**Background**
Works that make tinplate aerosol cans still stack many of them on pallets by hand. A builder of can-making lines wants to sell those works a can palletizing line. It takes in single cans, gathers them into layers, stacks whole layers on pallets, feeds empty pallets and moves full ones out to a fork truck. It sells in the middle of the market: cost matters, but a stopped can line costs the buyer more.

**Goals**
- Take 250 cans a minute: 66 mm across, 300 mm tall, empty, open at the top, 95 g each.
- Build at least four tiers on ISO 6780 pallets of 1,200 x 1,000 mm.
- Feed pallets singly from a stack of eight.
- Keep taking cans for three minutes while stacking stands still.
- Handle layers of up to 150 kg.
- Drop neither cans nor any raised part if power, air or a drive part fails.

**Constraints**
- Cans arrive upright in single file on a conveyor 1,060 mm high.
- Floor space is 12 x 4 m, with 3.6 m of clear height. The floor is concrete and may be drilled.
- Supply: 380 V three-phase, 6.1 kW installed, and air at 6 bar, both from overhead.
- The works' crane lifts 1.5 t.
- No cable or hose may lie on the floor.
- Dry hall, 5 to 40 °C, two shifts a day.
- Electrical equipment to IEC 60204-1. The works fences the line, and the controls must take the fence's interlock.
- 20 lines a year.

The maker has a general machine and fabrication shop with assembly and paint bays. Its regular suppliers cover castings, mouldings, forgings, sheet work, heat treatment, plating, drives, pneumatics and controls.

---

## What the cans and the clock ask for

Nested rows of 18 and 17 cans, 17 rows deep, cover 1,191 x 984 mm of the pallet. That is 298 cans, or 28 kg. At 250 cans a minute a layer is ready every 72 s, so the stacking machine can be slow and its motors small. The 150 kg rating, not the can layer, sets the structure.

## One column instead of a bridge

Sweeping layers sideways onto a pallet needs no gripper. But a can this slim tips when friction passes about 0.23 of its weight, and a sweep drags every can over a gap.

A bridge over the table (1,420 mm wide) and the pallet conveyor (1,310 mm) would fit in 4 m. It needs posts on both sides and two runways kept in step.

I choose one column on a slewing ring, with an arm reaching 1,400 mm. One bearing and one motor carry the layer across.

The table cannot stand square beside the column. Centred on it, the table's side would lie at x = 710 mm, inside the pallet dispenser, which starts at 560. I set the table back 219 mm. The arm then swings 99 degrees and the head turns 9 degrees to lie square.

The column is 400 mm square with 8 mm walls. Head (290 kg), payload and arm put about 7.8 kN m into it. At the chain windows that gives 7.8e6 / 1.21e6 = 6.4 N/mm². Stiffness decides the size: the bend lowers the head by about 0.4 mm. The arm is a welded box, 390 x 210 mm, and sees about 10 N/mm² at its first web hole. The cable loops enter there.

## Holding 298 open cans

Suction has only a thin rim to seal on. Permanent magnets grip that rim and need no power. Twelve ferrite rails hang 0.5 mm above a 1.5 mm stainless pan. To let go, a 160 mm cylinder lifts them 38 mm: 18,850 mm² x 0.6 N/mm² = 11.3 kN. Its valve stays where it was last set, so a power cut releases nothing.

The rails end 462 mm from the layer's middle. The next row starts at 484 mm, so it stays behind. The price is that each outermost row hangs by about half its rims.

The queue nests 8.6 mm into the layer. The head therefore lifts 5 mm, the belt backs the queue off 20 mm, and only then does the layer rise. The head floats 20 mm on four sprung rods, and switches at two opposite corners report contact.

## Raising 670 kg on a small motor

Head, arm with carriage and payload weigh about 670 kg. Lifting them bare at 377 mm/s takes 6.6 kN x 0.377 = 2.5 kW before losses, which with the other motors breaks the 6.1 kW limit. A 318 kg counterweight behind the column leaves 3.5 kN, or 1.3 kW. It is lighter than the empty arm and head, so the load on the drive reverses only while the head rests on cans.

A 2.2 kW brake motor with a 30:1 worm gives 355 N m on a 77 mm sprocket radius, or 4.6 kN. A half-second ramp adds 0.75 kN to the 3.5. Two 16B chains of 60 kN each share 6.6 kN, and either can carry it alone.

Carriage and weight each run on two size 35 rails. The arm's 6.3 kN m over blocks 450 mm apart loads each block with 7 kN.

If the chain or gearing fails, a 30 mm bolt shoots into a ratchet bar with notches every 80 mm. Loss of air or power releases it. So does a monitor that reads the carriage's own speed.

## Swinging and squaring the layer

The loaded arm has an inertia of about 1,300 kg m². A 1.5 s ramp to 42 degrees/s needs 1,300 x 0.73 / 1.5 = 630 N m. The 160 N m gearmotor, through 105:21 teeth, gives 680 after losses. Hydraulic stops take the 340 J of a runaway.

Holding the head square during that ramp takes about 48 N m, and its gearmotor gives 87. The longest cycle comes to about 22 s.

## Keeping slim cans on their feet

The infeed runs at 0.36 m/s, which is 320 cans a minute nose to tail. The table runs at 0.16 m/s. Both belts are low-friction acetal, on which cans slide at about 0.18, below the tipping point. The table holds 910 cans behind the layer, which sets its 4.5 m length. Its 258 N m drive is far more than empty cans need and leaves room for filled ones.

## Pallets in, pallets out

Two forks enter the second pallet and raise the stack while the lowest rolls away. Forks and lifter (about 200 kg) with seven pallets of 21 kg weigh 3.4 kN. Two 80 mm cylinders pull 5.4 kN. With check valves in the valve island, a burst hose would let the stack down, so each cylinder has its own in its lower port. The throttle sits there too: air sent to lower the stack holds the check valve open, and a hose that burst just then would let the stack fall unbraked. On the way up the valve island throttles the air going in. Were the air going out throttled instead, up to 6 bar would be shut in below the pistons, where the empty lifter needs 2.2, and would drive it on past the halfway stop at which the forks enter. The conveyor's 52 rollers are chained in three driven zones, so pallets being fed, loaded and taken away move separately.

## Making twenty a year

Twenty lines do not pay for patterns or moulds. Plates are laser cut, tubes and bars sawn, and sheet folded. Column, arm, head frame and dispenser are S235 weldments. Rail seats are milled after welding, because welding pulls them out of line. The table's frame and the conveyor's, up to the welded steel outfeed, are slotted 6063 profile, so guides can be moved without drilling. Pan, decks and end stop are stainless.

Gearmotors, rings, rails, chains, belts, cylinders and controls are bought.

## Cables off the floor

A trough under the cabinet leads to a tray beneath the rollers, with signals along one wall and power along the other. Steel ducts branch to column and table. The column's cables rise through the slewing ring and twist with the swing.

## Putting it up and looking after it

The base is anchored first, with ring and swing drive. The column comes next. It hangs from two M20 eyes in opposite top corners, sized for the 1 t it weighs with rails, lift drive and ring. Drive, rails, chains, carriage with arm, counterweight and head follow, then the dispenser's portal and lifter, the pallet conveyor, the forks, table, infeed and cabinet.

The swing drive slides out sideways once its shaft is drawn up through a hatch. Slotted plates at the foot take up chain wear.

The stack cylinders keep their air when the line is vented. Before work on them the lifter is propped or brought to the bottom of its stroke, and only then is that air let out by hand at the check valves.

## Check against the brief

The model that follows still lacks two changes named below, the gate for tier sheets and the magnets' check valve. They hold up the release.

- 250 cans a minute: to be tested. The infeed brings 320 and a layer is stacked in 22 s, but the slower table moves only about 140 in single file, so the cans must spread as they enter it. If they don't, the table needs a fanning guide or 250 x 0.066 / 60 = 0.28 m/s.
- Four tiers: met in height, as five fit with 122 mm to spare at the top of the stroke. Missed for cans on open pallet decks until their tier sheets can be laid safely.
- Stack of eight pallets: met, 3.4 of 5.4 kN.
- Three minutes' buffer: met by calculation, 910 / 250 = 3.6 minutes with the cans fully nested. Three minutes take 750 of those places, so how tightly they pack is to be tested.
- 150 kg payload: met in column and arm, at 10 N/mm² where even the poorest weld class lasts at 14 (EN 1993-1-9), and in the drives, whose ramps use up to 93% of the torque but have 50 s to lengthen. The head's frame is not worked out yet. Whether the magnets hold it is to be tested.
- Nothing drops: met for the pallet stack if power, air or a hose fails, as the air shut in at 6 bar can carry 5.4 kN against 3.4. If one of its cylinders fails, the other has to carry all 3.4 kN, which takes 7.5 bar, and the raised stack sinks by about 200 x (1 - 7.0 / 8.5) = 35 mm, or 89 mm if the air was shut in at the 3.7 bar that lifts it. Whether the lifter stands that pull on one side is to be tested. To be tested for the rest, too. The counterweight has no latch and relies on the second chain. Magnets, brake and latch need no power, but if a drive part breaks, the head can fall a notch or more before the bolt catches it. The magnets' grip through that jolt, above all on the outer rows, is unproven, and the strength of bolt and ratchet bar in it must be worked out before release. Missed for the magnets when raised: without air they drop 38 mm inside the head, so their cylinder needs a check valve too.
- Infeed height: met, 1,060 mm.
- Space: met, about 10.5 x 3.3 m and 3.26 m high over the cable loop.
- Supply: met by nameplate, with nothing to spare. Motors total 5.97 kW, and the 24 V supply brings that to 6.1. Whether the buyer's limit also counts motor losses and brake coils has to be asked.
- Crane: met for weight, 1 t for the column. Headroom is to be tested: with slings at 45 degrees the hook is at about 3.45 m even when the column is down on its ring. The buyer must give the crane's highest hook position.
- Floor clear of cables: met, with little to spare. The infeed motor's lead and the column's slack under the base hang about 40 mm above it.
- Heat and two shifts: to be tested, first of all in the cabinet. Its heat at 40 °C and the life of the gears have yet to be calculated.
- IEC 60204-1: to be tested. The fence interlock has its cable and its place on the safety relay.
- Cost: not costed.
- Tier sheets: missed, as laying them is not safe yet. Cans need them on open pallet decks, and they are laid by hand through the fence's light curtain. The arm takes about 1.5 s to stop, in which a person walks 1.6 x 1.5 = 2.4 m (ISO 13855), and the floor space leaves 0.7 m beside the line. So this opening needs a gate, locked until the arm stands still over the table, and the swing a safe standstill signal. Infeed and table now stop with the fence; they must run on, out of reach from this gate, or every sheet halts the can line. Still to be worked out are the gate's place in the works' fence, the barrier between it and the table, how the arm's place and standstill are proved, and a stop circuit of their own for infeed and table.

Weak spots still open:
- The margin between sliding and tipping is thin, so worn or sticky belts will topple cans. Tests must set the friction at which belts are cleaned or changed.
- The lift inverter gives 5.5 A for a 5.1 A motor. A worm starts harder than it runs, so the starting current under full load must be worked out, or a larger inverter fitted.

design.py (build123d, millimetres) builds the pieces and their assembly, and ends with product, the parts list, where each made piece names the folder of its shop programs. Its other words: bodies: what moves as one, the first standing still; joins: how the copies of a body hold; joints: a tree, each at 0 in the pose drawn; stops: copies that meet at the end of a range; couples: gears, screws, belts and cables; springs: their two ends; cables: drawn only; order: each copy with the way it comes from, and how far; show: about six seconds of the product at work; stands: false if it is held, hung or bolted down; mounted: what a wall, door or bench holds; carries: the load of its use; yearly: how many are made in a year; spec: the ratings, loads, sizes and flows of such a product; drives: what moves each axis; tools: tool points with their payload. Part 1 of 7:

FILE: design.py
"""Single-column can layer palletizer with its infeed, accumulation table, pallet dispenser and roller conveyor."""
from collections import defaultdict, namedtuple
from contextlib import contextmanager, nullcontext
from math import acos, asin, atan2, copysign, cos, degrees, dist, hypot, pi, radians, sin, tan, tau

from build123d import *


# The origin lies on the floor under the swing axis; cans and pallets run toward +y.
UP, DOWN, RIGHT, LEFT, BACK, FRONT = (0, 0, 1), (0, 0, -1), (1, 0, 0), (-1, 0, 0), (0, 1, 0), (0, -1, 0)
SIDES = (1, -1)
CENTRE = [(0, 0)]
CUT = Mode.SUBTRACT


def grid(x, y, about=(0, 0)):
    """The points at plus and minus x and y."""
    return sorted({(about[0] + i * x, about[1] + j * y) for i in SIDES for j in SIDES})


def polar(r, angle):
    return r * cos(angle), r * sin(angle)


def bolt_circle(d, count):
    return [polar(d / 2, (k + 0.5) * tau / count) for k in range(count)]


# ---- Standard parts
Tube = namedtuple("Tube", "w h wall")
Slab = namedtuple("Slab", "w h t")
Key = namedtuple("Key", "w h length floor roof")
Chain = namedtuple("Chain", "pitch roller inner outer plate teeth")
Guide = namedtuple("Guide", "w h pitch screw seat block_w block_l top holes depth")
Worm = namedtuple("Worm", "size half back width middle bore pcd screw motor_d motor_l flange hand box_outward", defaults=[False])
Idler = namedtuple("Idler", "axle shoulder outer width hub spacer")
Ram = namedtuple("Ram", "bore side length holes screw rod thread pitch stroke")
Mat = namedtuple("Mat", "w t wheel teeth tooth rows")

CLEAR = {4: 4.5, 5: 5.5, 6: 6.6, 8: 9, 10: 11, 12: 13.5, 16: 17.5, 20: 22}  # ISO 273
PITCH = {4: 0.7, 6: 1, 8: 1.25, 10: 1.5, 12: 1.75, 16: 2, 18: 1, 20: 2.5, 22: 1}
CAP_HEAD = {4: (7, 3), 5: (8.5, 4), 6: (10, 5), 8: (13, 6), 10: (16, 8), 12: (18, 10), 16: (24, 14), 20: (30, 17)}  # ISO 4762
HEX_HEAD = {8: (13, 5.3), 20: (30, 12.5)}  # ISO 4017
NUT = {16: (24, 14.8, 19.6), 20: (30, 18, 24)}  # ISO 7040 and ISO 10512
EYE_BOLT = {16: (35, 63, 27), 20: (40, 72, 30)}  # DIN 580: collar and eye, outside, shank
KEYS = {25: Key(8, 7, 40, 8.5, 15.8), 35: Key(10, 8, 63, 12.5, 20.8), 40: Key(12, 8, 70, 15, 23.3), 60: Key(18, 11, 70, 23, 34.4)}  # DIN 6885, by shaft
SHAFT, SHAFT_WAY, HEAVY_SHAFT, LIFT_SHAFT, LIFT_JOURNAL, FIT, LEAD_IN = 25, 34, 35, 60, 40, 0.03, 1
SLEEVE, STANDOFF = (32, 3), (12, 2.5)
END_SCREW, END_DEPTH = 10, 25
END_WASHER, LIFT_WASHER, WASHER_T = 36, 56, 4
LIFT_CHAIN = Chain(25.4, 15.88, 17, 31, 21, 19)  # ISO 606 16B
ROLLER_CHAIN = Chain(12.7, 8.51, 7.75, 14, 11.8, 15)  # ISO 606 08B
RAIL_35 = Guide(34, 29, 80, 8, 17, 70, 112, 55, 25, 12)
RAIL_25 = Guide(23, 22, 60, 6, 13, 48, 84, 40, 17.5, 8)
RAIL_END, RAIL_SHOULDER, BLOCK_SEAT = 20, 5, 1  # the seats of rails and blocks are milled after welding
LIFT_WORM = Worm(110, 128, 167, 156, 115, LIFT_JOURNAL, 165, 10, 175, 425, 220, 1)
SWING_WORM = Worm(90, 103, 135, 140, 85, HEAVY_SHAFT, 130, 10, 156, 340, 160, 1)
HEAD_WORM = Worm(63, 72, 102, 112, 75, SHAFT, 95, 8, 122, 280, 140, 1)
CONVEYOR_WORM = HEAD_WORM._replace(middle=85, motor_d=140, motor_l=260, flange=160, hand=-1, box_outward=True)
TABLE_WORM = SWING_WORM._replace(motor_l=280, hand=-1)
INFEED_WORM = Worm(50, 60, 84, 92, 70, SHAFT, 85, 8, 130, 350, 136, -1)
HUB_START, MOTOR_NECK, TERMINAL_BOX = 4, 27, 45
TORQUE_T, TORQUE_GAP, TORQUE_BUSH = 10, 2, 25
TORQUE_BUSH_L, TORQUE_FACE = TORQUE_T + 2 * TORQUE_GAP, TORQUE_T + TORQUE_GAP
MAGNET_RAM = Ram(160, 180, 115, 70, 12, 40, 24, 2, 38)
LATCH_RAM = Ram(32, 48, 65, 16.25, 6, 12, 10, 1.25, 20)  # ISO 21287
ARM_RAM = Ram(50, 66, 125, 23.25, 6, 16, 12, 1.25, 80)  # ISO 21287
STOP_RAM = Ram(63, 78, 110, 28.25, 8, 25, 0, 0, 50)
STACK_RAM, STACK_ROD_IN = Ram(80, 95, 328, 36, 10, 25, 20, 1.5, 200), 46  # ISO 15552
CLEVIS_W, CLEVIS_GAP, CLEVIS_PIN, CLEVIS_THROAT = 90, 50, 36, 22  # ISO 15552 MP2
MODULE, SLOT_LIP = 40, 4  # slot 10 aluminium profiles
SLOT = [(5, 0), (5, SLOT_LIP), (10, SLOT_LIP), (10, 7), (5, 12.5)]
CORNER, CORNER_HOLE = Slab(80, 38, 6), 55
ROD_PAD, PAD_THREAD = Slab(60, 60, 20), 16
SWITCH_D, SWITCH_L, PLUG_L = 18, 70, 10  # M18 x 1
BUFFER_D, BUFFER_H = 40, 25
EYE_H, EYE_BEAM, EYE_BACK, EYE_FOOT = 110, 88, 40, 10  # the beams meet the edge of a pallet's deck, which has no gaps
OVAL_HOLES, OVAL_FOOT, OVAL_COLLAR = grid(37.5, 0), 9, 22  # UFL005
TABLE_BEARING_HOLES, TABLE_BEARING_FOOT, TABLE_BEARING_COLLAR = grid(47.5, 0), 10, 27  # UFL007
SQUARE_HOLES, SQUARE_FOOT, SQUARE_COLLAR = grid(71.5, 71.5), 18, 60  # UCF212
TOP_IDLER, FOOT_IDLER, BEARING_PRESS = Idler(40, 52.6, 80, 18, 110, (51, 5)), Idler(25, 33.6, 52, 15, 80, SLEEVE), 0.01  # 6208 and 6205
CLINCH_HOLE, RIVET_NUT, LUG_T, LUG_L = 8.7, (11, 14), 2, 18

# ---- Base and swing
BASE, BASE_TOP = Slab(1400, 1400, 20), 220
BASE_UNDER = BASE_TOP - BASE.t
BASE_EDGE = Tube(80, 40, 4)
SHORT_EDGE = 670  # the rest of the far edge is open for the swing drive to slide out
BASE_BEAM, BASE_POST = Tube(100, 100, 6), Tube(80, 80, 6)
BASE_FEET, ANCHOR_PAD = (540, 420), Slab(220, 220, 15)
ANCHOR_HOLES = [(75, 75), (75, -75), (-75, 0)]  # for M20 studs, set in the floor by template; a spanner reaches their nuts from the side
LIFTING_HOLES = grid(595, 310)
CABLE_WAY, FOOT_CABLE, CABLE_DUCT, CABLE_DUCT_H = 220, (38, 82), Tube(140, 60, 3), 400  # the ducts lead the cables past the chain
SWING_PLATE, PINION_WAY = Slab(170, 260, 12), 66
SWING_PLATE_SCREWS = grid(22, 110, (-14, 0))  # the hatch swings over each of them
HATCH, HATCH_Y, HATCH_COVER, HATCH_SCREWS, FLANGE_DRAINS = 96, 266, Slab(140, 108, 3), grid(60, 0), grid(150, 150)
RING_D, RING_RACE, RING_H, RING_STEP = 860, 750, 82, 10
REGISTER, REGISTER_DEPTH = (600, RING_RACE + 0.2), 2  # the race's seat under the foot flange, milled after welding
RING_TRACK = (RING_RACE, (RING_H + RING_STEP) / 2, 22)
RING_OUTER_BOLTS, RING_INNER_BOLTS, RING_SEAT = bolt_circle(810, 24), bolt_circle(690, 24), 62
GEAR_MODULE, RING_TEETH, PINION_TEETH, BACKLASH = 6, 105, 21, 0.25
PINION_Y = GEAR_MODULE * (RING_TEETH - PINION_TEETH) / 2
WHEEL_HUB, STUB_COLLAR = 54, 40
WHEEL_START = HUB_START - STUB_COLLAR - WHEEL_HUB
STUB_STEPS = [(SHAFT - FIT, WHEEL_HUB - 1), (32, STUB_COLLAR), (SHAFT - FIT, 136)]
STUB_KEYS = (27, 150)
PINION_STEPS = [(GEAR_MODULE * (PINION_TEETH + 2), 64), (52, 40)]
SWING_SHAFT_STEPS, SWING_KEYS, HUB_NUT = [(48, 6), (HEAVY_SHAFT - FIT, 214)], (44, 169), 118
SWING_RANGE, PICK_SKEW = (-100, 80), 9
PICK_ANGLE = -90 - PICK_SKEW
DOG_ANGLE, DOG_W, DOG_TIP, STOP_R, STOP_PAST = 70, 60, 500, 470, 2
SWING_STOP, STOP_GUSSET, SWITCH_LUG, LUG_HOLE = Slab(76, 150, 25), Slab(90, 70, 12), Slab(40, 122, 8), 102
ABSORBER_D, ABSORBER_STROKE, ABSORBER_OUT, ABSORBER_FLANGE, ABSORBER_SCREWS = 42, 50, 82, Slab(57, 76, 10), grid(20.5, 30)  # the loaded arm brings 340 J
SWING_SWITCHES = (0, PICK_ANGLE, SWING_RANGE[0] - 6, SWING_RANGE[1] + 6)  # two stations and two overtravel switches

# ---- Column and lift
FLANGE_Z, FLANGE_T = BASE_TOP + RING_H + RING_STEP - REGISTER_DEPTH, 25
COLUMN, COLUMN_WALL, COLUMN_BEND, COLUMN_H, CAP_T = 400, 8, 12, 2850, 15
COLUMN_Z = FLANGE_Z + FLANGE_T
COLUMN_TOP = COLUMN_Z + COLUMN_H
FOOT_GUSSET, GUSSET_OFFSETS = Slab(175, 285, 12), (174, 88)
EYE_BOLT_R, EYE_BOLT_ANGLES, FOOT_EYE = 395, (20, 200), 16  # these only tail the column while it is stood up
HOIST_PLATE, HOIST_EYE, HOIST_INSET, HOIST_WAY = Slab(130, 130, 25), 20, 45, 64  # the column, 1 t with its ring, is hoisted by two opposite corners of its top
HOIST_CORNER = COLUMN / 2 - COLUMN_WALL
HOIST_POINTS = [(s * (HOIST_CORNER - HOIST_INSET), s * (HOIST_INSET - HOIST_CORNER)) for s in SIDES]
RAIL_Y, RAIL_Z, LIFT_RAIL, RAIL_PAD = 130, 425, 2760, (50, 15)
PAD_JOINT = 1340  # two lengths under each rail, as the mill reaches 2440 at one clamping
CAP_SCREW, LIFT_LUG, LIFT_SWITCH_X, LIFT_SWITCH_Z, SWITCH_GAP = 15, Slab(40, 175, 8), -310, (660, 1540, 3010), 5  # 120 before the top, home, and 180 before the bottom; the switches see the counterweight
CAP_SCREWS = [(s * (COLUMN + RAIL_PAD[1]) / 2, y - s * CAP_SCREW) for s in SIDES for y in (-RAIL_Y, RAIL_Y)]
CARRIAGE_X = COLUMN / 2 + RAIL_PAD[1] + RAIL_35.top
SPROCKET_R = LIFT_CHAIN.pitch / 2 / sin(pi / LIFT_CHAIN.teeth)
CHAIN_X, STRAND, SPROCKET_HUB = 235, 24, 80
IDLER_X, IDLER_Z, CHAIN_WINDOW = CHAIN_X - SPROCKET_R, (482, 3070), (92, (230, 190))  # for 282 links
LIFT_AXIS = (-40, 2720)
LIFT_WHEELS = [(IDLER_X, IDLER_Z[0], 1), (IDLER_X, IDLER_Z[1], 1), (*LIFT_AXIS, -1), (-IDLER_X, IDLER_Z[1], 1), (-IDLER_X, IDLER_Z[0], 1)]
IDLER_SPACER_L, FOOT_SPACER = (COLUMN - SPROCKET_HUB) / 2 - COLUMN_WALL - 0.5, (28, 1.2)
TAKE_UP, TAKE_UP_PLATE, TAKE_UP_SCREWS = 26, Slab(76, 104, 6), [(-40, -32), (-40, -4)]  # the foot idlers go down by one link, which takes up two
IDLER_GUARD, IDLER_GUARD_DEPTH, IDLER_GUARD_SCREWS = Slab(150, 280, 2), 52, grid(60, 0, (0, IDLER_Z[0]))
BEARING_PAD, LIFT_SHAFT_WAY, LIFT_SPACER = Slab(190, 190, 20), 78, (70, 4.5)
LIFT_FACE, TORQUE_ARM, TORQUE_POST = 300, 360, 50
LIFT_SHAFT_BACK, RING_START, RING_COLLAR = 290, 2, 6
LIFT_SHAFT_STEPS = [(LIFT_SHAFT - FIT, LIFT_SHAFT_BACK + LIFT_FACE + HUB_START), (LIFT_JOURNAL - FIT, 188)]
LIFT_KEYS = (LIFT_SHAFT_BACK, LIFT_SHAFT_BACK + LIFT_FACE + LIFT_WORM.middle - 10)
LIFT_RANGE, OVERRUN = (-1640, 160), 8
CAP_CABLE, WALL_CABLE, MOTOR_CABLE, GROMMET_D = (108, 140), (110, 2370), (-125, 2450), 50
STOP_POST_Y = 90
BASE_EARTH, COLUMN_EARTH, ARM_EARTH = (-450, 650), (-125, 2340), (340, 130)
LATCH, LADDER, LADDER_Z, LADDER_FOOT, LADDER_PITCH, LADDER_NOTCHES, NOTCH = (-74, 80), Slab(62, 2000, 20), 985, 55, 80, 24, (18, 46, 68)  # a notch's depth, back and mouth
TAPE, TAPE_X, READER, READER_AT, READER_SCREWS = Slab(10, LADDER.h, 1.5), 222, Slab(14, 30, 56), (-54.5, 0), grid(0, 22)  # reads the carriage's own speed

# ---- Carriage, counterweight and arm
CARRIAGE, CARRIAGE_Z, BLOCK_Z = Slab(390, 640, 25), 2660, 225
BLOCK_SCREWS = [p for c in grid(RAIL_Y, BLOCK_Z) for p in grid(RAIL_35.holes, RAIL_35.holes, c)]
WEIGHT_BOLTS = grid(62, 285)
ROOT_BOLTS = WEIGHT_BOLTS + grid(62, 0, (0, 185)) + grid(62, 0, (0, -235))
DOWELS, DOWEL = grid(0, 260), 12
COUNTERBORE, COUNTERBORE_DEPTH, FIXTURE_HOLES = 15, 10, grid(160, 150)
ANCHOR, ANCHOR_Z, COMB, COMB_GAP, COMB_GAPS, KEEPER_T = Slab(84, 143, 24.5), -60, (15, 21, 18.5), 16, 5, 12
ANCHOR_SCREWS, ANCHOR_DOWEL = [(0, k * 2 * LIFT_CHAIN.pitch) for k in (-1, 0, 1)], LIFT_CHAIN.pitch
WEIGHT, WEIGHT_TOP, WEIGHT_SLABS = Slab(CARRIAGE.w, 850, 25), 1550, 4
WEIGHT_Z = WEIGHT_TOP - CARRIAGE.h / 2
ROOT_T, ROOT_EAR, ROOT_EAR_D = 20, (130, 345), 50
ARM_ROOT, ARM_TIP, ARM_Z, ARM_H = CARRIAGE_X + CARRIAGE.t + ROOT_T, 1785, 2470, 210
ARM_L, WEB_T, ARM_SKIN = ARM_TIP - ARM_ROOT, 8, 6
ARM_INSIDE = CARRIAGE.w - 2 * WEB_T
ARM_HOLE, ARM_HOLES, ARM_HOLE_PITCH, ARM_FIRST_HOLE = 135, 7, 200, 125
ARM_GUSSET, ARM_GUSSET_Y = Slab(380, 230, 12), 150
SEAT, TIP_BAR = Slab(700, ARM_INSIDE, 15), 16
TIP_SCREW_Y, FLOOR_WAY, ACCESS_HOLE = 140, 165, 40
CLEAT, CLEAT_AT, CLEAT_SLOT, CLEAT_SCREWS, CABLE_PITCH = Slab(56, 125, 30), (540, 118), (56, 108), grid(0, 18), 17
LATCH_STEPS, LATCH_HOLE, LATCH_GAP, LATCH_SPACER = [(29.9, 65)], 30.5, 7, Slab(56, 56, 25)  # the bolt bears in both plates
REACH = 1400

# ---- Head, about its own axis
HEAD_RING, HEAD_RING_H, HEAD_RING_STEP, HEAD_RING_SEAT = (140, 222, 300), 30, 6, 17
HEAD_TRACK = (HEAD_RING[1], (HEAD_RING_H + HEAD_RING_STEP) / 2, 12)
HEAD_OUTER_BOLTS, HEAD_INNER_BOLTS, HEAD_SHAFT_BOLTS = bolt_circle(270, 8), bolt_circle(170, 8), bolt_circle(54, 4)
HEAD_SPIGOT, HEAD_DOWELS, HEAD_TORQUE_PIN, HEAD_HOME = 10, grid(85, 0), (0, 250), (145, 140)
HEAD_SHAFT_STEPS, HEAD_KEYS = [(SHAFT - FIT, HEAD_SPIGOT), (70, 12), (32, 55), (SHAFT - FIT, 126)], (105, 153)
HANGER, HANGER_TOP = Slab(700, 600, 15), ARM_Z - HEAD_RING_H - HEAD_RING_STEP
HANGER_WINDOWS = [(grid(235, 0), 130, 380), (grid(0, 205), 260, 90)]
HEAD_BEAM, HEAD_BEAM_X, HEAD_BEAM_L, HEAD_CROSS_Y, HEAD_FRAME_Z = Tube(80, 80, 4), 320, 940, 140, 2295
OUTRIGGER, OUTRIGGER_X, OUTRIGGER_Y = Tube(50, 50, 3), 195, 200
SKIRT_TAB, TAB_Z, TAB_SCREWS = Slab(100, 145, 6), 2268, grid(30, 0, (0, -55))
RAM_PLATE = Slab(240, 320, 12)
FLOAT, FLOAT_RODS, TIE_RODS = 20, grid(HEAD_BEAM_X, 260), grid(HEAD_BEAM_X, 400)
BUSH_BORE, BUSH_STEPS = 20, [(34, 4), (25.06, HANGER.t)]
STUD_L, RELIEF = 19, (13, 3)  # the studs go in with thread lock
FLOAT_ROD_STEPS = [(PAD_THREAD, STUD_L), (24, 40), (19.5, 39)]
TIE_ROD_STEPS = [(PAD_THREAD, STUD_L), (24, 85), (19.5, 63.5)]
SPRING = dict(wire=4, outer=34, active_coils=6, free_length=67, fitted_length=60)
PAN, PAN_Z, PAN_RIM = Slab(1050, 1250, 1.5), 2065, 50
PAN_RIB, PAN_RIB_L = Tube(30, 20, 2), 1242  # one in each gap between the magnets
LEDGE, LEDGE_L = (10, 10), 1000  # backs the pan's rim while the cans are stripped
MAGNET, MAGNETS, MAGNET_PITCH = Slab(44, 1180, 25), 12, 80
MAGNET_PLATE, MAGNET_BOSS, MAGNET_RIB, MAGNET_RIB_L = Slab(1000, 1200, 6), Slab(140, 140, 25), Tube(50, 50, 4), 440
MAGNET_SCREWS, MAGNET_X = grid(0, 160) + grid(0, 480), [(k - (MAGNETS - 1) / 2) * MAGNET_PITCH for k in range(MAGNETS)]
MAGNET_GAP, MAGNET_STUD, MAGNET_NUT, MAGNET_ADJUST = 0.5, 45, (36, 12), 4  # the rod's thread sets the gap to the pan, and an ISO 8675 nut locks it
MAGNET_Z = PAN_Z + PAN.t + MAGNET_GAP + MAGNET.t
MAGNET_BOSS_TOP = MAGNET_Z + MAGNET_PLATE.t + MAGNET_RIB.h + MAGNET_BOSS.t
SKIRT, SKIRT_H, SKIRT_LIP = Slab(1060, 1260, 2), 175, 16
VALVE, VALVE_SCREWS, VALVE_Z = Slab(120, 75, 36), grid(35, 0), 20
JUNCTION, JUNCTION_AT, JUNCTION_SCREWS = Slab(200, 180, 120), (-365, 2335), grid(70, 0, (0, -40))
CONTACT_SWITCHES, TARGET = [(s * 328, s * 195) for s in SIDES], Slab(40, 40, 8)  # at opposite corners: the short bushes let the head tilt until one trips
CONTACT_SWITCH_Z = HEAD_FRAME_Z + HEAD_BEAM.h / 2 + TARGET.t + FLOAT + 1  # they trip 9 into the float

# ---- Work
CAN_D, CAN_H, CAN_PITCH, ROW_PITCH, ROW_CANS, LAYER_ROWS, QUEUE_PAIRS = 66, 300, 66.2, 57.4, 18, 17, 26
CAN_WALL, INFEED_CANS, PLAIN_CANS = 0.2, 21, (8, 9, 11, 12, 13)
PALLET, BOARD_T = Slab(1000, 1200, 130), 20
TABLE_X, PICK_Y = polar(REACH, radians(PICK_ANGLE))
LINE_Y = -4520  # the portal's front: dispenser, conveyors and table are measured from here

# ---- Pallet dispenser, about the portal's middle
PORTAL_X, PORTAL_W, PORTAL_Z, PORTAL_TOP, PORTAL = 1260, 1400, 80, 1500, Tube(100, 200, 6)
POST_X = (PORTAL_W - PORTAL.w) / 2
STACK_X = REACH - PORTAL_X
RUNNER, RUNNER_L, RUNNER_FOOT, PORTAL_FOOT, TUBE_CAP_T = Tube(100, 100, 5), 1545, 1470, (630, 50), 4
STACK_RAIL, STACK_RAIL_Z, ARM_RAIL, SMALL_PAD = 580, 520, 180, (40, 10)
LIFTER, LIFTER_Z, LIFTER_BEAM = Slab(1388, 615, 10), 812, Tube(60, 120, 4)
LIFTER_Y = PORTAL.h + SMALL_PAD[1] + RAIL_25.top - BLOCK_SEAT
LIFTER_SEAT, FORK_SEAT, LIFTER_FIXTURE, FORK_FIXTURE = 72, 88, grid(560, 60), grid(0, 160, (-30, 0))
LIFTER_BACK = LIFTER_Y + LIFTER.t + LIFTER_BEAM.w
LIFTER_BEAM_Z = (LIFTER.h - LIFTER_BEAM.h) / 2
LIFTER_WINDOW, LIFTER_WINDOW_X, LIFTER_BLOCK_Z, LIFTER_END_T = (540, 365), 100, 122, 6
STACK_RAM_X, STACK_RAM_Y, STACK_RAM_Z, STACK_RANGE = 395, 115, 955, (-105, 95)
CLEVIS_LUG = Slab(40, 100, CLEVIS_GAP - 1)
CHECK_VALVE, CHECK_VALVE_AT, CHECK_THREAD, CHECK_SPIGOT = Slab(26, 26, 40), (-12, 18), (16.66, 1.337), 7  # G3/8, in the stack cylinders' lower ports
SHELF, SHELF_TOP, SHELF_GUSSET = Slab(170, 190, 12), STACK_RAM_Z - STACK_ROD_IN - STACK_RANGE[1], Slab(180, 280, 8)
FORK, FORK_L, FORK_Z, FORK_OPEN = Tube(50, 200, 4), 1420, 765, 555
FORK_PLATE, FORK_PLATE_X, FORK_BLOCK_X = Slab(180, LIFTER.h, 12), 515, 470
FORK_RANGE = (50 - ARM_RAM.stroke, 50)  # wide open for loading, the tines clear a pallet by 45 a side
FORK_Y = LIFTER_BACK + SMALL_PAD[1] + RAIL_25.top - BLOCK_SEAT
TINE, TINE_Y = Slab(80, 260, 8), 270
ARM_RAM_X, ARM_RAM_Y, RAM_LUG, FORK_LUG = 355, LIFTER_Y + LIFTER.t + 45, Slab(90, 90, 15), Slab(90, 50, 15)
FENCE, FENCE_TOP, BACK_FENCE_W, BACK_FENCE_RAIL, BACK_FENCE_STUD = Tube(40, 40, 2), 1740, 1020, 1270, 200
SIDE_FENCE_Y, SIDE_FENCE_RAILS = 990, (1270, 1550)
SENSOR_POST, SENSOR_POST_X = 455, 70  # its eye looks for a second pallet before the forks close and rise
VALVE_COVER, VALVE_COVER_DEPTH, VALVE_COVER_Z = Slab(PORTAL.h, 830, 1.5), 80, 1082
COVER_TAB, COVER_TAB_Z, COVER_TAB_HOLE = Slab(76, 45, 3), 290, 24
ISLAND, ISLAND_Z, REGULATOR, REGULATOR_Z, POST_SCREWS = Slab(110, 200, 60), 1230, Slab(70, 200, 66), 880, grid(0, 60)
AIR_VALVE, AIR_VALVE_SCREWS, SHUT_OFF_Z, DUMP_Z = Slab(70, 80, 50), grid(0, 30), 612, 1055
IO_BOX, IO_BOX_Z = Slab(210, 155, 90), 480
STATION, STATION_X, STATION_SCREWS, STATION_HANGER = Slab(215, 80, 60), 400, grid(85, 0, (0, -24)), Slab(200, 190, 3)

# ---- Roller conveyor, about its middle
CONVEYOR_X, CONVEYOR_START = REACH + 25, 390
ROLLER_D, ROLLER_WALL, ROLLER_PRESS, ROLLER_Z, AXLE_D = 76, 2, 0.08, 435, 20
ROLLER_PITCH, SECTION_ROLLERS = 12.5 * ROLLER_CHAIN.pitch, 13
SECTION_L = SECTION_ROLLERS * ROLLER_PITCH
ROLLER_TOP = ROLLER_Z + ROLLER_D / 2
ZONES = [(0, 15, 19), (20, 29, 38), (39, 45, 51)]  # first, driven and last roller
BEARER, BEARER_X, BEARER_Z, BEARER_Y, BEARER_L = (40, 120), 615, 260, 490, 6000
CHANNEL_X, CHANNEL_Z, CHANNEL_H, CHANNEL_T, CHANNEL_FLANGES = 655, BEARER_Z + BEARER[1], 100, 4, (60, 52)  # the top flange covers the chains
CHANNEL_SCREWS = [k * ROLLER_PITCH for k in (-5.5, -1.5, 1.5, 5.5)]
AXLE_X = CHANNEL_X - CHANNEL_T
TUBE_START, TUBE_END, DRIVE_TUBE_END, CHAIN_ROWS = -640, 600, 528, (620, 639)
DRIVE_FACE, DRIVE_Z, DRIVE_ROW, MOTOR_BRACKET, MOTOR_BRACKET_SCREWS = 584, 175, 542, Slab(260, 160, 6), grid(0, 105)
CHAIN_GUARD, CHAIN_GUARD_DEPTH, CHAIN_GUARD_RISE, CHAIN_GUARD_SCREWS = Slab(190, 280, 1.5), 104, 75, grid(75, 0)
SPROCKET_COVER = Slab(85, 140, CHANNEL_T)
LEG, LEG_X, LEG_Z, LEG_Y, CROSS_TIE = 80, 595, 55, (930, 3700, 6425), (40, 80)
PALLET_GUIDE, PALLET_GUIDE_X, PALLET_GUIDE_Z, PALLET_GUIDE_Y = Tube(20, 40, 2), 530, 505, (1690, 6530)
STAY, STAY_Y, STAY_EYE_X = Slab(60, 170, 10), {1: (2295, 4835, 6265), -1: (2295, 4835, 6105, 6265)}, 625
POLE_D, POLE_H = 30, 610
OUTFEED_SIDE, OUTFEED_LEG, OUTFEED_TIE, OUTFEED_LEG_Y = Tube(*BEARER, 4), Tube(40, 40, 4), Tube(40, 120, 4), 940
OUTFEED_SIDE_Y, OUTFEED_EYE_X = (-1030, 1038), -475  # about the section's middle
PALLET_Y = (1060, 2780, -LINE_Y)
STOPPER_Y, STOPPER_TOP, STOPPER_TIE = PALLET_Y[2] + (PALLET.h + STOP_RAM.rod + 1) / 2, 505, 82
STOPPER_PLATE, STOPPER_SCREWS = Slab(110, 150, 10), grid(35, 0, (0, STOPPER_TIE))

# ---- Accumulation table and infeed, about their middle
TABLE_SIDE, TABLE_SIDE_X, TABLE_SIDE_Z, TABLE_Y = (80, 160), 670, 870, (-430, 4070)
TABLE_IN, TABLE_OUT = TABLE_SIDE_X - TABLE_SIDE[0] / 2, TABLE_SIDE_X + TABLE_SIDE[0] / 2
TABLE_SLOTS = [TABLE_SIDE_Z + MODULE * (k + 0.5) for k in range(4)]
TABLE_LEG_Y, TABLE_TIE_Z = (120, 3640), 110
BELT_TOP, TOOTH_W = 1060, 12
TABLE_MAT = Mat(1210, 9, 162, 21, 9, [170 * k for k in range(-3, 4)])  # modular belt, 25.4 pitch: its sag keeps it on the sprockets, and their teeth track it
DRUM, DRUM_L, DRUM_DISC_T, DRUM_Y, DRUM_Z, SPROCKET_SCREW = Tube(60, 60, 4), 1140, 8, (-340, 3980), TABLE_SLOTS[2], 24
TABLE_TORQUE_PIN, TABLE_SHAFT_WAY, DRUM_SPACER = (-220, 2 * MODULE), 48, (42, 3)
RETURN_BAR, RETURN_BAR_X, RETURN_BAR_Y = Tube(40, 20, 2), TABLE_IN + MODULE / 2, [500 + 800 * k for k in range(4)]
DRUM_SHAFT_L = 2 * (TABLE_IN - RING_START)
DRIVE_SHAFT_L = DRUM_SHAFT_L / 2 + TABLE_OUT + TORQUE_FACE + TABLE_WORM.middle + TABLE_WORM.width / 2 - 1
DRIVE_SHAFT_KEY = DRIVE_SHAFT_L - 80
DECK, DECK_H, DECKS = Slab(2 * TABLE_IN, 1370, 2), 64, 3
DECK_RIB, DECK_RIBS = Tube(30, 60, 2), (-411, -137, 137, 411)
CAN_GUIDE, CAN_GUIDE_Z, TABLE_GUIDE_X, TABLE_GUIDE_Y = (20, 40), 1105, 598, (-540, 3840)
HOLDER_Y, HOLDER_OUT, HOLDER_TOP, GUIDE_ROD, ROD_THREAD = [-200 + 745 * k for k in range(5)] + [3815], 38, 22, 12, 18
TABLE_ROD_L, INFEED_ROD_L = 190, 80
LAYER_Y = PICK_Y - LINE_Y
STOP_Y = round(LAYER_Y + (LAYER_ROWS - 1) / 2 * ROW_PITCH + CAN_D / 2 + 1)
STOP_SCREWS = grid(0, 10)
STOP_SENSORS, LAST_ROW_Y = grid(round(7.5 * CAN_PITCH), 0), round(LAYER_Y - (LAYER_ROWS - 1) / 2 * ROW_PITCH)  # four sensors see the cans' walls at the layer's corners
PART_LIFT, PART_BACK = 5, 20  # with the layer lifted just clear, the belt backs the queue out of its last row
BRIDGE, BRIDGE_Y, BRIDGE_Z = Tube(MODULE, MODULE, 4), 2400, (890, 1380)
INFEED_Y, INFEED_Z, INFEED_HALF, INFEED_T = (-1700, -525), 985, 45, 8
INFEED_MAT = Mat(82.5, 5, 140, 36, 5, (-20, 20))  # flat-top chain, 12.7 pitch
INFEED_WHEEL_STEPS = [(44, 2), (INFEED_MAT.wheel, 85), (44, 2)]
NOSE = (-425, BELT_TOP - INFEED_MAT.t - AXLE_D / 2)  # the nose bar carries the chain to within a can of the table's belt
SNUB_D, SNUBS = 32, [(-1360, 998), (-622, 998)]  # they hold the return run up inside the frame
TAIL_GUARD, TAIL_GUARD_L, TAIL_GUARD_T = 83, 125, 3
INFEED_BED, INFEED_BED_Y, INFEED_BED_SCREWS = (2 * INFEED_HALF, 30), (-1620, -605), (-1500, -1170, -720)
INFEED_BED_Z = BELT_TOP - INFEED_MAT.t - INFEED_BED[1] / 2
INFEED_GUIDE_X, INFEED_GUIDE_Y, INFEED_HOLDER_Y = 35, (-1750, -350), (-1600, -1085)
INFEED_SHAFT_BACK, DRIVER_WAY = 80, 19
INFEED_SHAFT_L = INFEED_SHAFT_BACK + INFEED_HALF + INFEED_T + INFEED_WORM.middle + INFEED_WORM.width / 2
INFEED_KEYS = (INFEED_SHAFT_BACK, INFEED_SHAFT_L - 60)
DEAD_PLATE, DEAD_PLATE_Y, DEAD_PLATE_SCREW = Slab(114, 46, 3), -391, -405
TONGUE_Y, TONGUE_W, TONGUE_T = -260, 80, 6
STAND_Y, STAND_TUBE, STAND_Z, TRIPOD_R, TRIPOD_SPIN, TRIPOD_Z = -1290, (48, 2), (40, 800), 230, -22, (90, 215)
STAND_SCREWS, STAND_SCREW_Z, STAND_CHEEK = grid(28, 17), 1016, 13

# ---- Control cabinet, about its middle
CABINET_AT, CABINET, CABINET_Z, CABINET_T = (610, 2530), (290, 420, 560), 80, 2
CABINET_ENTRY, CABINET_ENTRY_X = (80, 290), -85
RELAY, BREAKER, TERMINALS, SUPPLY, CONTROLLER = (22.5, 100, 115), (54, 85, 78), (140, 56, 48), (60, 120, 115), (150, 90, 85)
SMALL_INVERTER, RESISTOR, RESISTOR_AT, RESISTOR_SCREWS = (35, 130, 140), Slab(80, 260, 70), (95, 210), grid(0, 118)  # the resistor hangs outside
CABINET_FEET, CABINET_BUTTONS = grid(110, 178), [(-10, 60 * k - 130) for k in range(4)]
BUTTON_HOLE, BUTTON_THREAD, BUTTON_DEPTH = 22.5, 22, 40  # IEC 60947-5-1
MAIN_SWITCH, MAIN_SWITCH_AT = Slab(48, 56, 60), (-80, 330)
FAN, FAN_AT, FLOOR_EARTH, COVER_EARTH = Slab(125, 125, 30), (-30, 450), (-10, -120), (-172, 200)
DOOR_RIM, DOOR_SCREW_X, DOOR_SCREW_Z = 28, -130, 220
PANEL, PANEL_X, PANEL_SCREWS = Slab(390, 530, 4), 123, grid(175, 250)
PANEL_STUD = CABINET[0] / 2 - CABINET_T - PANEL_X
DIN_RAIL_L, DIN_ROWS, DUCTS, DIN_SCREW = 380, (-30, -190), (50, -108), 182  # EN 60715, 35 x 7.5
INVERTER, INVERTER_Z, INVERTER_X, INVERTER_SCREWS = Slab(80, 170, 140), 145, (-115, -5, 105), grid(0, 78)
DIN_DEVICES = ([("Main breaker", -148), ("Power supply", -88), ("Safety relay", -44), ("Speed monitor", -18), ("PLC", 80)],
               [*[("Conveyor inverter", 37 * k - 135) for k in range(5)], ("Terminal strip", 105)])

# ---- Cable ways, each about the frame that carries it
TRAY, TRAY_FLANGE, TRAY_BEND_R, TRAY_X, TRAY_GAP = Slab(350, 30, 1.5), 30, 4.5, -305, 2  # it hangs under the conveyor's ties, and lies on the outfeed's
TRAY_Z, TRAY_PITCH, OUTFEED_TRAY_Y = BEARER_Z - TRAY.h, LEG_Y[1] - LEG_Y[0], (-1160, 1040)
TRAY_SCREW_X, TRAY_SCREW_Y = TRAY.w / 2 + 17, [y - LEG_Y[1] for y in (LEG_Y[1], STOPPER_Y + STOPPER_TIE, LEG_Y[2])]
TRAY_END, FISHPLATE = (TRAY_PITCH - TRAY_SCREW_Y[2]) / 2, Slab(25, 75, 8)
TRAY_SLOT, TRAY_SLOT_PITCH, TRAY_SLOTS = (25, 7), (50, 300), 7  # for cable ties and as drains
CROSSING_Y, CROSSING_Z, CROSSING_X = (LEG_Y[0] + TRAY_SCREW_Y[1], 4850, 7380), BEARER_Z + 1.5 * MODULE, (-45, 375)  # a tie or bar takes each zone's cable to its motor
TROUGH, TROUGH_X = Slab(280, 54, CABINET_T), (-135, 230)  # under the cabinet's floor
BASE_DUCT_X, BASE_DUCT_Z = (300, 800), BASE_UNDER - BASE_EDGE.h - CABLE_DUCT.h / 2
TABLE_DUCT, TABLE_DUCT_X, TABLE_DUCT_SCREW = Tube(80, 40, 3), (-540, 1020), 500
TABLE_DUCT_Y, TABLE_DUCT_Z = TABLE_LEG_Y[1] - (LEG + TABLE_DUCT.w) / 2, TABLE_TIE_Z + MODULE / 2
MOUNT, MOUNT_OFFSET, MOUNT_R, MOUNT_STRAP = Slab(20, 36, 6), 32, 18, (8, 2)  # cable tie mounts
BASE_TOP_MOUNTS, BASE_UNDER_MOUNTS = [(600 - 320 * k, 592) for k in range(4)], [(60, -182), (-140, -182)]
BEARER_MOUNT_Y, TABLE_MOUNT_Y, LEG_MOUNT_Z = (720, 530), [3400 - 500 * k for k in range(7)], (360, 680)


# ======== Features that many pieces share
def at(x=0, y=0, z=0, way=UP, spin=0):
    """A place whose z points along way; on a wall its x runs to the right and its y up."""
    return Plane((x, y, z), RIGHT if way[2] else (-way[1], way[0], 0), way).location * Rot(0, 0, spin)


def spots(place, points, z=0):
    return [place * Pos(x, y, z) for x, y in points]


def circles(points, d):
    with Locations(*points):
        Circle(d / 2, mode=CUT)


def holes(place, points, d, depth):
    """Holes that go into the face at place."""
    with Locations(*spots(place, points, -depth / 2)):
        Cylinder(d / 2, depth, mode=CUT)


def countersinks(place, points, d):
    """For ISO 10642 screws."""
    with Locations(*spots(place, points)):
        CounterSinkHole(CLEAR[d] / 2, 1.125 * d, counter_sink_angle=90)


def disc(d, z0, z1, place=Location(), mode=Mode.ADD):
    with Locations(place * Pos(0, 0, (z0 + z1) / 2)):
        Cylinder(d / 2, abs(z1 - z0), mode=mode)


def block(w, h, z0, z1, place=Location(), r=0, mode=Mode.ADD):
    with BuildSketch(Plane(place * Pos(0, 0, z0))) as outline:
        RectangleRounded(w, h, r) if r else Rectangle(w, h)
    extrude(outline.sketch, z1 - z0, mode=mode)


def hexagon(flats, z0, z1, mode=Mode.ADD):
    with BuildSketch(Plane.XY.offset(z0)) as outline:
        RegularPolygon(flats / 2, 6, major_radius=False)
    extrude(outline.sketch, z1 - z0, mode=mode)


def outline_of(points, mode=Mode.ADD):
    """A polygon in the sketch, whichever way round its corners are given."""
    area = sum(a[0] * b[1] - a[1] * b[0] for a, b in zip(points, points[1:] + points[:1]))
    Polygon(*(points if area > 0 else points[::-1]), align=None, mode=mode)


def prism(points, z0, z1, place=Location(), mode=Mode.ADD):
    with BuildSketch(Plane(place * Pos(0, 0, z0))) as outline:
        outline_of(points)
    extrude(outline.sketch, z1 - z0, mode=mode)


def spun(points):
    """Revolves (r, z) points about z."""
    with BuildSketch(Plane.XZ) as half:
        outline_of(points)
    revolve(half.sketch, Axis.Z)


def shaft_profile(steps, lead=LEAD_IN):
    """(r, z) along steps of (diameter, length), with a chamfer at both ends."""
    points, z = [], 0
    for d, length in steps:
        points += [(d / 2, z), (d / 2, z + length)]
        z += length
    first, last = points[0][0], points[-1][0]
    return [(first - lead, 0), (first, lead), *points[1:-1], (last, z - lead), (last - lead, z)]


def lead_in(place, d):
    """The chamfer at the mouth of a bore."""
    with Locations(place * Pos(0, 0, -LEAD_IN / 2)):
        Cone(d / 2 - LEAD_IN / 2, d / 2 + LEAD_IN / 2, LEAD_IN, mode=CUT)


def raceway(d, z, size, mode=Mode.ADD):
    """The track of a large bearing; its balls run as one ring on the inner race"""
    with Locations((0, 0, z)):
        Torus(d / 2, size / 2 + (0.05 if mode == CUT else 0), mode=mode)


def length_of(steps):
    return sum(length for _, length in steps)


def stepped(steps, bore=0):
    spun([(bore / 2, 0), *shaft_profile(steps), (bore / 2, length_of(steps))])


def tapped_ends(length, d=END_SCREW, depth=END_DEPTH, both=True):
    holes(at(z=length), CENTRE, d, depth)
    if both:
        holes(at(way=DOWN), CENTRE, d, depth)


def keyseats(d, places):
    key = KEYS[d]
    with BuildSketch(Plane.YZ.offset(key.floor)) as seats:
        with Locations(*[(0, z) for z in places]):
            SlotOverall(key.length, key.w, rotation=90)
    extrude(seats.sketch, key.h, mode=CUT)


def keyed_bore(d, z0, z1):
    disc(d, z0, z1, mode=CUT)
    block(KEYS[d].roof, KEYS[d].w, z0, z1, at(KEYS[d].roof / 2), mode=CUT)


def fold(points, t, z0, z1, place=Location(), radius=None):
    """Sheet bent square at each corner of points, which run anticlockwise along its outside."""
    ways = [(Vector(b) - Vector(a)).normalized() for a, b in zip(points, points[1:])]
    lefts = [Vector(-w.Y, w.X) * t for w in ways]
    inside = [Vector(p) + a + b for p, a, b in zip(points, [Vector(), *lefts], [*lefts, Vector()])]
    radius = radius or (t if t < 6 else 1.5 * t)
    with BuildSketch(Plane(place * Pos(0, 0, z0))) as section:
        outline_of([*points, *[(p.X, p.Y) for p in inside[::-1]]])
        for corners, r in ((inside[1:-1], radius), (points[1:-1], radius + t)):
            fillet([section.vertices().sort_by_distance(Vector(c))[0] for c in corners], r)
    extrude(section.sketch, z1 - z0)


def tray(size, depth):
    """A sheet with four flanges bent up, open at the corners."""
    for across, along, way in ((size.w, size.h, FRONT), (size.h, size.w, RIGHT)):
        half = along / 2 - 2 * size.t - 0.5
        fold([(-across / 2, depth), (-across / 2, 0), (across / 2, 0), (across / 2, depth)], size.t, -half, half, at(way=way))


def plate(size, *drilled, r=0):
    """A flat plate about its middle, with holes given as (points, diameter)."""
    with BuildPart() as part:
        with BuildSketch():
            RectangleRounded(size.w, size.h, r) if r else Rectangle(size.w, size.h)
            for points, d in drilled:
                circles(points, d)
        extrude(amount=size.t)
    return part.part


def gusset(size, snipe=12):
    with BuildPart() as part:
        with BuildSketch():
            outline_of([(snipe, 0), (size.w, 0), (size.w, snipe), (snipe, size.h), (0, size.h), (0, snipe)])
        extrude(amount=size.t / 2, both=True)
    return part.part


def tube(section, length, *drilled, mitred=False):
    """A hollow section along z, with holes given as (place, points, diameter, depth); mitres leave its +x side the longer."""
    extra = section.w / 2 * mitred
    with BuildPart() as part:
        with BuildSketch(Plane.XY.offset(-extra)):
            RectangleRounded(section.w, section.h, 2 * section.wall)
            RectangleRounded(section.w - 2 * section.wall, section.h - 2 * section.wall, section.wall, mode=CUT)
        extrude(amount=length + 2 * extra)
        if mitred:
            split(bisect_by=Plane((0, 0, 0), z_dir=(1, 0, 1)))
            split(bisect_by=Plane((0, 0, length), z_dir=(1, 0, -1)))
        for row in drilled:
            holes(*row)
    return part.part


def pipe(d, wall, length):
    with BuildPart() as part:
        with BuildSketch():
            Circle(d / 2)
            Circle(d / 2 - wall, mode=CUT)
        extrude(amount=length)
    return part.part


def bar(section, length, *drilled):
    with BuildPart() as part:
        with BuildSketch():
            Rectangle(*section)
        extrude(amount=length)
        for row in drilled:
            holes(*row)
    return part.part


def rod(d, length, thread=0, depth=END_DEPTH, both=True, keys=()):
    with BuildPart() as part:
        with BuildSketch():
            Circle(d / 2)
        extrude(amount=length)
        if thread:
            tapped_ends(length, thread, depth, both)
        if keys:
            keyseats(d, keys)
    return part.part


def plain_shaft(d, length, keys=()):
    """Ground bar with lead-ins: an axle is tapped at both ends, a keyed shaft at the driven one."""
    with BuildPart() as part:
        stepped([(d, length)])
        tapped_ends(length, both=not keys)
        if keys:
            keyseats(d, keys)
    return part.part


def profile_section(w, h):
    """Outline and voids of a T-slot extrusion."""
    def void(x, y, a, b):
        return [(x - a / 2, y - b / 2), (x + a / 2, y - b / 2), (x + a / 2, y + b / 2), (x - a / 2, y + b / 2)]

    def middles(size):
        return [MODULE * (k + 0.5) - size / 2 for k in range(size // MODULE)]

    outline, voids = [], [void(x, y, 4, 4) for x, y in grid(w / 2 - 5, h / 2 - 5)]
    for (c, s), along, out in (((1, 0), w, h), ((0, 1), h, w), ((-1, 0), w, h), ((0, -1), h, w)):
        side = [(1.5 - along / 2, 0)]
        for m in middles(along):
            side += [(m - u, v) for u, v in SLOT] + [(m + u, v) for u, v in SLOT[::-1]]
        cells = [void(m + MODULE / 2, 7.5, 15, 10) for m in middles(along)[:-1] if out > MODULE]
        turned = [[(c * u - s * (v - out / 2), s * u + c * (v - out / 2)) for u, v in shape] for shape in [side + [(along / 2 - 1.5, 0)], *cells]]
        outline, voids = outline + turned[0], voids + turned[1:]
    if min(w, h) == MODULE:
        voids += [void(x, y, 4.5, 4.5) for x in middles(w) for y in middles(h)]
        voids += [void(x + MODULE / 2, 0, 15, 34) for x in middles(w)[:-1]] + [void(0, y + MODULE / 2, 34, 15) for y in middles(h)[:-1]]
    elif w == h:
        voids += [void(0, 0, 9, 9)] + [[(i * x, j * y) for x, y in ((2, 12), (8, 12), (12, 8), (12, 2), (25, 2), (25, 25), (2, 25))] for i, j in grid(1, 1)]
    else:
        voids += [void(x, y, w - 31, h / 2 - 17) for x, y in grid(0, h / 4 - 7)]
    return outline, voids


def profile(section, length, *drilled):
    outline, voids = profile_section(*section)
    with BuildPart() as part:
        with BuildSketch():
            add(Face(Wire.make_polygon(outline), [Wire.make_polygon(v) for v in voids]))
        extrude(amount=length)
        for row in drilled:
            holes(*row)
    return part.part


def gear_outline(teeth, tip, root, thinner):
    """Involute teeth of 20 degrees, the first on +x; tip and root in modules."""
    r, slope, nose = GEAR_MODULE * teeth / 2, radians(20), 0.2 * GEAR_MODULE
    base, low, high = r * cos(slope), r - root * GEAR_MODULE, r + tip * GEAR_MODULE

    def involute(radius):
        roll = acos(base / radius)
        return radius, (pi * GEAR_MODULE / 2 - thinner) / (2 * r) + tan(slope) - slope - tan(roll) + roll

    def root_curve(turn):
        """The path of the hob's rounded corner."""
        depth = root * GEAR_MODULE - nose * (1 - cos(turn))
        aside = GEAR_MODULE * (pi / 4 - root * tan(slope)) + thinner / 2 + nose * (sin(turn) - tan(pi / 4 - slope / 2))
        return hypot(depth * tan(turn), r - depth), pi / teeth - atan2(depth * tan(turn), r - depth) - (aside - depth * tan(turn)) / r

    foot = [root_curve(radians(turn)) for turn in (0, 25, 45, 57, 65, 70)] if low < base else [involute(low)]
    flank = [foot[-1]] + [involute(foot[-1][0] + (high - foot[-1][0]) * k / 5) for k in range(1, 6)]
    with BuildLine(mode=Mode.PRIVATE) as tooth:
        for curve in (foot, flank) if low < base else (flank,):
            for s in SIDES:
                Spline(*[polar(radius, s * angle) for radius, angle in curve])
        ThreePointArc(polar(high, -flank[-1][1]), (high, 0), polar(*flank[-1]))
        ThreePointArc(polar(*foot[0]), polar(low, pi / teeth), polar(low, tau / teeth - foot[0][1]))
    return Face(Wire.combine([edge.rotate(Axis.Z, k * 360 / teeth) for k in range(teeth) for edge in tooth.edges()], 1e-6)[0])


def pitch_radius(chain):
    return chain.pitch / 2 / sin(pi / chain.teeth)


def sprocket_rows(chain, rows, phase=0):
    """A rim of teeth about each z of rows; the flanks are single arcs"""
    width = 0.93 * chain.inner
    with BuildSketch(*[Plane.XY.offset(z - width / 2) for z in rows]) as rims:
        Circle(pitch_radius(chain) + 0.2 * chain.roller)
        with PolarLocations(pitch_radius(chain) + 0.1 * chain.roller, chain.teeth, phase):
            Circle(0.6 * chain.roller + 0.05, mode=CUT)
    extrude(rims.sketch, width)


def wraps(wheels):
    """For each wheel (x, y, radius; negative where the loop bends backward): its middle, its radius, and the loop's heading as it arrives and leaves."""
    leave = [atan2(b[1] - a[1], b[0] - a[0]) + asin((a[2] - b[2]) / dist(a[:2], b[:2])) for a, b in zip(wheels, wheels[1:] + wheels[:1])]
    return [(Vector(x, y), r, come, come + (go - come) % copysign(tau, r)) for (x, y, r), come, go in zip(wheels, leave[-1:] + leave, leave)]


def on_wheel(middle, r, heading):
    return middle + Vector(sin(heading), -cos(heading)) * r


def band(turns, t):
    """In the sketch, an endless band round the wheels of wraps()."""
    for out, mode in ((t / 2, Mode.ADD), (-t / 2, CUT)):
        with BuildLine(mode=Mode.PRIVATE) as edge:
            for (middle, r, come, go), after in zip(turns, turns[1:] + turns[:1]):
                ThreePointArc(*[on_wheel(middle, r + out, a) for a in (come, (come + go) / 2, go)])
                Line(on_wheel(middle, r + out, go), on_wheel(after[0], after[1] + out, go))
        make_face(edge.edges(), mode=mode)

def chain_loop(chain, wheels, strands=(0,), anchors=()):
    """An endless roller chain; the link plates of each side run as one band"""
    turns, rollers = wraps([(x, y, hand * pitch_radius(chain)) for x, y, hand in wheels]), []
    for (middle, r, come, go), after in zip(turns, turns[1:] + turns[:1]):
        seats = [k * tau / chain.teeth + pi / 2 * r / abs(r) for k in range(chain.teeth)]
        rollers += [on_wheel(middle, r, a) for a in seats if (a - min(come, go)) % tau < abs(go - come)]
        start, way = on_wheel(middle, r, go), Vector(cos(go), sin(go))
        run, phase = (on_wheel(*after[:3]) - start).length, 0.8 * chain.pitch
        for anchor in anchors:
            if (Vector(anchor) - start).cross(way).length < 1:
                phase += ((Vector(anchor) - start).dot(way) - phase) % chain.pitch
        rollers += [start + way * (phase + k * chain.pitch) for k in range(1, int((run - phase) / chain.pitch - 0.5))]
    with BuildPart() as part:
        with BuildSketch(*[Plane.XY.offset(z + side) for z in strands for side in (-chain.outer / 2, chain.inner / 2)]):
            band(turns, chain.plate)
        extrude(amount=(chain.outer - chain.inner) / 2)
        with Locations(*[(p.X, p.Y, z) for p in rollers for z in strands]):
            Cylinder(chain.roller / 2, chain.inner)
    return part.part


def mat_teeth(mat, middles=CENTRE, z=0, play=0, mode=Mode.ADD):
    """The rows of teeth round a modular belt's sprocket or, with play, their pockets in the belt."""
    width = TOOTH_W + play / 2
    with BuildSketch(*[Plane.XY.offset(z + row - width / 2) for row in mat.rows]) as teeth:
        with Locations(*middles), PolarLocations(mat.wheel / 2, mat.teeth):
            Circle(mat.tooth / 2 + play)
    extrude(teeth.sketch, width, mode=mode)


def modular_belt(mat, wheels, sprockets):
    """An endless belt round wheels (x, y, diameter; negative outside the loop). Hinge seams and pockets are drawn on the sprockets only,
    the pockets of the outer rows run together, and the slack lies straight"""
    turns = wraps([(x, y, (d + copysign(mat.t, d)) / 2) for x, y, d in wheels])
    outer = [row for row in mat.rows if abs(row) > min(map(abs, mat.rows))]
    hinges = [(k + 0.5) * tau / mat.teeth + pi / 2 for k in range(mat.teeth)]
    seams = [on_wheel(middle, r + mat.t / 2, a) for middle, r, come, go in turns if (middle.X, middle.Y) in sprockets for a in hinges if (a - come) % tau < go - come]
    with BuildPart() as part:
        with BuildSketch():
            band(turns, mat.t)
            circles(seams, mat.t / 3)
        extrude(amount=mat.w / 2, both=True)
        mat_teeth(mat._replace(rows=[row for row in mat.rows if row not in outer]), sprockets, play=0.5, mode=CUT)
        for row, middle in [(row, middle) for row in outer for middle in sprockets]:
            disc(mat.wheel + mat.tooth + 1, row - TOOTH_W / 2 - 1, row + TOOTH_W / 2 + 1, at(*middle), CUT)
    return part.part


def rail_holes(guide, length):
    return [(0, RAIL_END + k * guide.pitch) for k in range((length - 2 * RAIL_END) // guide.pitch + 1)]


def rail_outline(guide, play=0):
    w, h = guide.w / 2 + play, guide.h
    half = [(w, 0), (w, 0.3 * h), (w - 4, 0.45 * h), (w - 4, 0.6 * h), (w, 0.75 * h), (w, h + play)]
    return half + [(-x, z) for x, z in half[::-1]]


def guide_rail(guide, length):
    """A profile rail along y, standing on z = 0."""
    with BuildPart() as part:
        prism(rail_outline(guide), -length, 0, at(way=FRONT))
        holes(at(z=guide.h), rail_holes(guide, length), CLEAR[guide.screw], guide.h)
        holes(at(z=guide.h), rail_holes(guide, length), CAP_HEAD[guide.screw][0] + 1, guide.h - guide.seat)
    return part.part


def guide_block(guide):
    with BuildPart() as part:
        block(guide.block_w, 0.72 * guide.block_l, 7, guide.top)
        block(guide.block_w - 2, guide.block_l, 7, guide.top - 2)
        prism(rail_outline(guide, 0.05), -guide.block_l, guide.block_l, at(way=FRONT), CUT)
        holes(at(z=guide.top), grid(guide.holes, guide.holes), guide.screw, guide.depth)
    return part.part


def rail_pad(section, guide, end, *drilled, start=0):
    """The rail lies on its +y face, against the shoulder; start and end are measured along the rail."""
    w, h = section[0] / 2, section[1] / 2
    with BuildPart() as part:
        prism([(w, -h), (-w, -h), (-w, h), (guide.w / 2, h), (guide.w / 2, h + RAIL_SHOULDER), (w, h + RAIL_SHOULDER)], start, end)
        for row in [(at(0, -h, 0, FRONT), [p for p in rail_holes(guide, end) if p[1] > start], guide.screw, 2 * h), *drilled]:
            holes(*row)
    return part.part


def hub_end(worm):
    return worm.middle + worm.width / 2


def motor_place(worm):
    return at(-worm.size, 0, worm.middle, FRONT if worm.hand > 0 else BACK)


def terminal_place(worm):
    """The middle of the terminal box's lid."""
    y, out = -worm.hand * (worm.half + MOTOR_NECK + 0.36 * worm.motor_l), worm.motor_d / 2 + TERMINAL_BOX - 15
    return at(-worm.size, y, worm.middle + out, spin=90) if worm.box_outward else at(-worm.size - out, y, worm.middle, LEFT)


def gearmotor(worm):
    """A hollow-shaft worm reducer, face on z = 0, with its finned motor, vented fan cowl and terminal box."""
    motor, start, end = motor_place(worm), worm.half + MOTOR_NECK, hub_end(worm)
    face, case = end - 8, at((worm.half - worm.back) / 2)
    with BuildPart() as part:
        block(worm.half + worm.back, 2 * worm.half, 2 * worm.middle - face, face, case, r=12)
        block(worm.half + worm.back - 20, 2 * worm.half - 20, face - 10, face, case, r=8, mode=CUT)
        disc(worm.pcd + 3 * worm.screw, 0, end - 2)
        disc(worm.pcd - 3 * worm.screw, end - 7, end, mode=CUT)
        for k in (-1, 0, 1):
            block(12, 1.4 * worm.half, worm.middle + (k - 0.3) * worm.width / 5, worm.middle + (k + 0.3) * worm.width / 5, at(worm.half), mode=CUT)
        disc(0.6 * worm.motor_d, 0, start, motor)
        disc(worm.flange, start - 10, start + 14, motor)
        with BuildSketch(Plane(motor * Pos(0, 0, start + 30))):
            Circle(worm.motor_d / 2 - 10)
            with PolarLocations(worm.motor_d / 2 - 8, 20):
                Rectangle(14, 4)
        extrude(amount=0.6 * worm.motor_l - 30)
        disc(worm.motor_d - 20, start, start + 30, motor)
        disc(worm.motor_d, start + 0.6 * worm.motor_l, start + worm.motor_l, motor)
        fillet(part.edges().filter_by(GeomType.CIRCLE).sort_by(Axis.Y)[0 if worm.hand > 0 else -1], 18)
        block(0.34 * worm.motor_l, 0.6 * worm.motor_d, -TERMINAL_BOX - 15, 0, terminal_place(worm), r=8)
        block(0.34 * worm.motor_l + 3, 0.6 * worm.motor_d + 3, -10, -7, terminal_place(worm), r=9)  # the lid's seam
        holes(terminal_place(worm), grid(0.17 * worm.motor_l - 9, 0.3 * worm.motor_d - 9), 8, 3)
        with BuildSketch(Plane(motor * Pos(0, 0, start + worm.motor_l))):
            for r in (0.16 * worm.motor_d, 0.24 * worm.motor_d, 0.32 * worm.motor_d)[::-1]:
                Circle(r + 3)
                Circle(r - 3, mode=CUT)
            for turn in (45, 135):
                Rectangle(worm.motor_d, 6, rotation=turn, mode=CUT)
        extrude(amount=-4, mode=CUT)
        holes(case * Pos(0, 0, face - 10), grid((worm.half + worm.back) / 2 - 19, worm.half - 19)[:2], worm.screw + 1, 10)
        disc(worm.bore + 20.1, 0, end, mode=CUT)
        holes(at(way=DOWN), bolt_circle(worm.pcd, 4), worm.screw, 20)
        holes(at(z=end), bolt_circle(worm.pcd, 4), worm.screw - 1.5, 16)
    return part.part


def gearmotor_hub(worm):
    with BuildPart() as part:
        disc(worm.bore + 20, HUB_START, hub_end(worm))
        keyed_bore(worm.bore, HUB_START, hub_end(worm))
    return part.part


def floating_arm(worm, pin):
    """The torque arm of a reducer that rides on its shaft; a rubber bush at pin ties it to the frame."""
    with BuildPart() as part:
        with BuildSketch():
            RectangleRounded(worm.pcd + 10, worm.pcd + 10, 15)
            SlotCenterPoint((pin[0] / 2, pin[1] / 2), pin, 60)
            circles(CENTRE, worm.bore + 15)
            circles([pin], TORQUE_BUSH)
        extrude(amount=TORQUE_T)
        countersinks(at(way=DOWN), bolt_circle(worm.pcd, 4), worm.screw)
    return part.part


def ram_bore(ram):
    disc(ram.bore, 15, ram.length - 12, mode=CUT)
    disc(ram.rod + 0.1, 0, 15, mode=CUT)


def compact_cylinder(ram, tapped=False):
    """An air cylinder whose rod leaves the face z = 0 downward."""
    with BuildPart() as part:
        block(ram.side, ram.side, 0, ram.length, r=ram.side / 10)
        ram_bore(ram)
        holes(at(way=DOWN), grid(ram.holes, ram.holes), *((ram.screw, 22) if tapped else (CLEAR[ram.screw], ram.length)))
    return part.part


def piston_rod(ram, out, left, stud):
    """Piston and rod; the shoulder stands out so far, and left is the stroke still to go outward."""
    with BuildPart() as part:
        disc(ram.bore - 0.1, 15 + left, 30 + left)
        disc(ram.rod, -out, 15 + left)
        if stud:
            disc(ram.thread, -out - stud, -out)
    return part.part


def housing(size, screws, d=6, r=5):
    """The case of a bought device; its screws bear on a floor 6 thick."""
    block(size.w, size.h, 0, size.t, r=r)
    holes(at(z=size.t), screws, CLEAR[d], size.t)
    holes(at(z=size.t), screws, 2 * d + 2, size.t - 6)


def rail_device(w, h, depth):
    """Control gear with terminal steps and a spring clip for the 35 mm rail."""
    with BuildPart() as part:
        block(w, h, 3, 0.7 * depth)
        block(w, 0.55 * h, 3, depth)
        block(w, 35, 6.5, 7.5, mode=CUT)
        block(w, 33, 3, 6.5, mode=CUT)
    return part.part


# ======== Fasteners and other standard parts
def make_cap_screw(d, length):
    with BuildPart() as part:
        disc(d, -length, 0)
        disc(CAP_HEAD[d][0], 0, d)
        hexagon(CAP_HEAD[d][1], d / 2, d, CUT)
    return part.part


def make_hex_bolt(d, length):
    with BuildPart() as part:
        disc(d, -length, 0)
        hexagon(HEX_HEAD[d][0], 0, HEX_HEAD[d][1])
    return part.part


def make_countersunk_screw(d, length):
    with BuildPart() as part:
        spun([(0, -length), (d / 2, -length), (d / 2, -0.62 * d), (1.12 * d, 0), (0, 0)])
        hexagon(0.625 * d, -0.4 * d, 0, CUT)
    return part.part


def make_lock_nut(d):
    with BuildPart() as part:
        hexagon(NUT[d][0], 0, NUT[d][1])
        disc(NUT[d][0] - 2, 0, NUT[d][2])
        Hole(d / 2)
    return part.part


def make_shaft_end_screw():
    return make_cap_screw(END_SCREW, END_DEPTH)
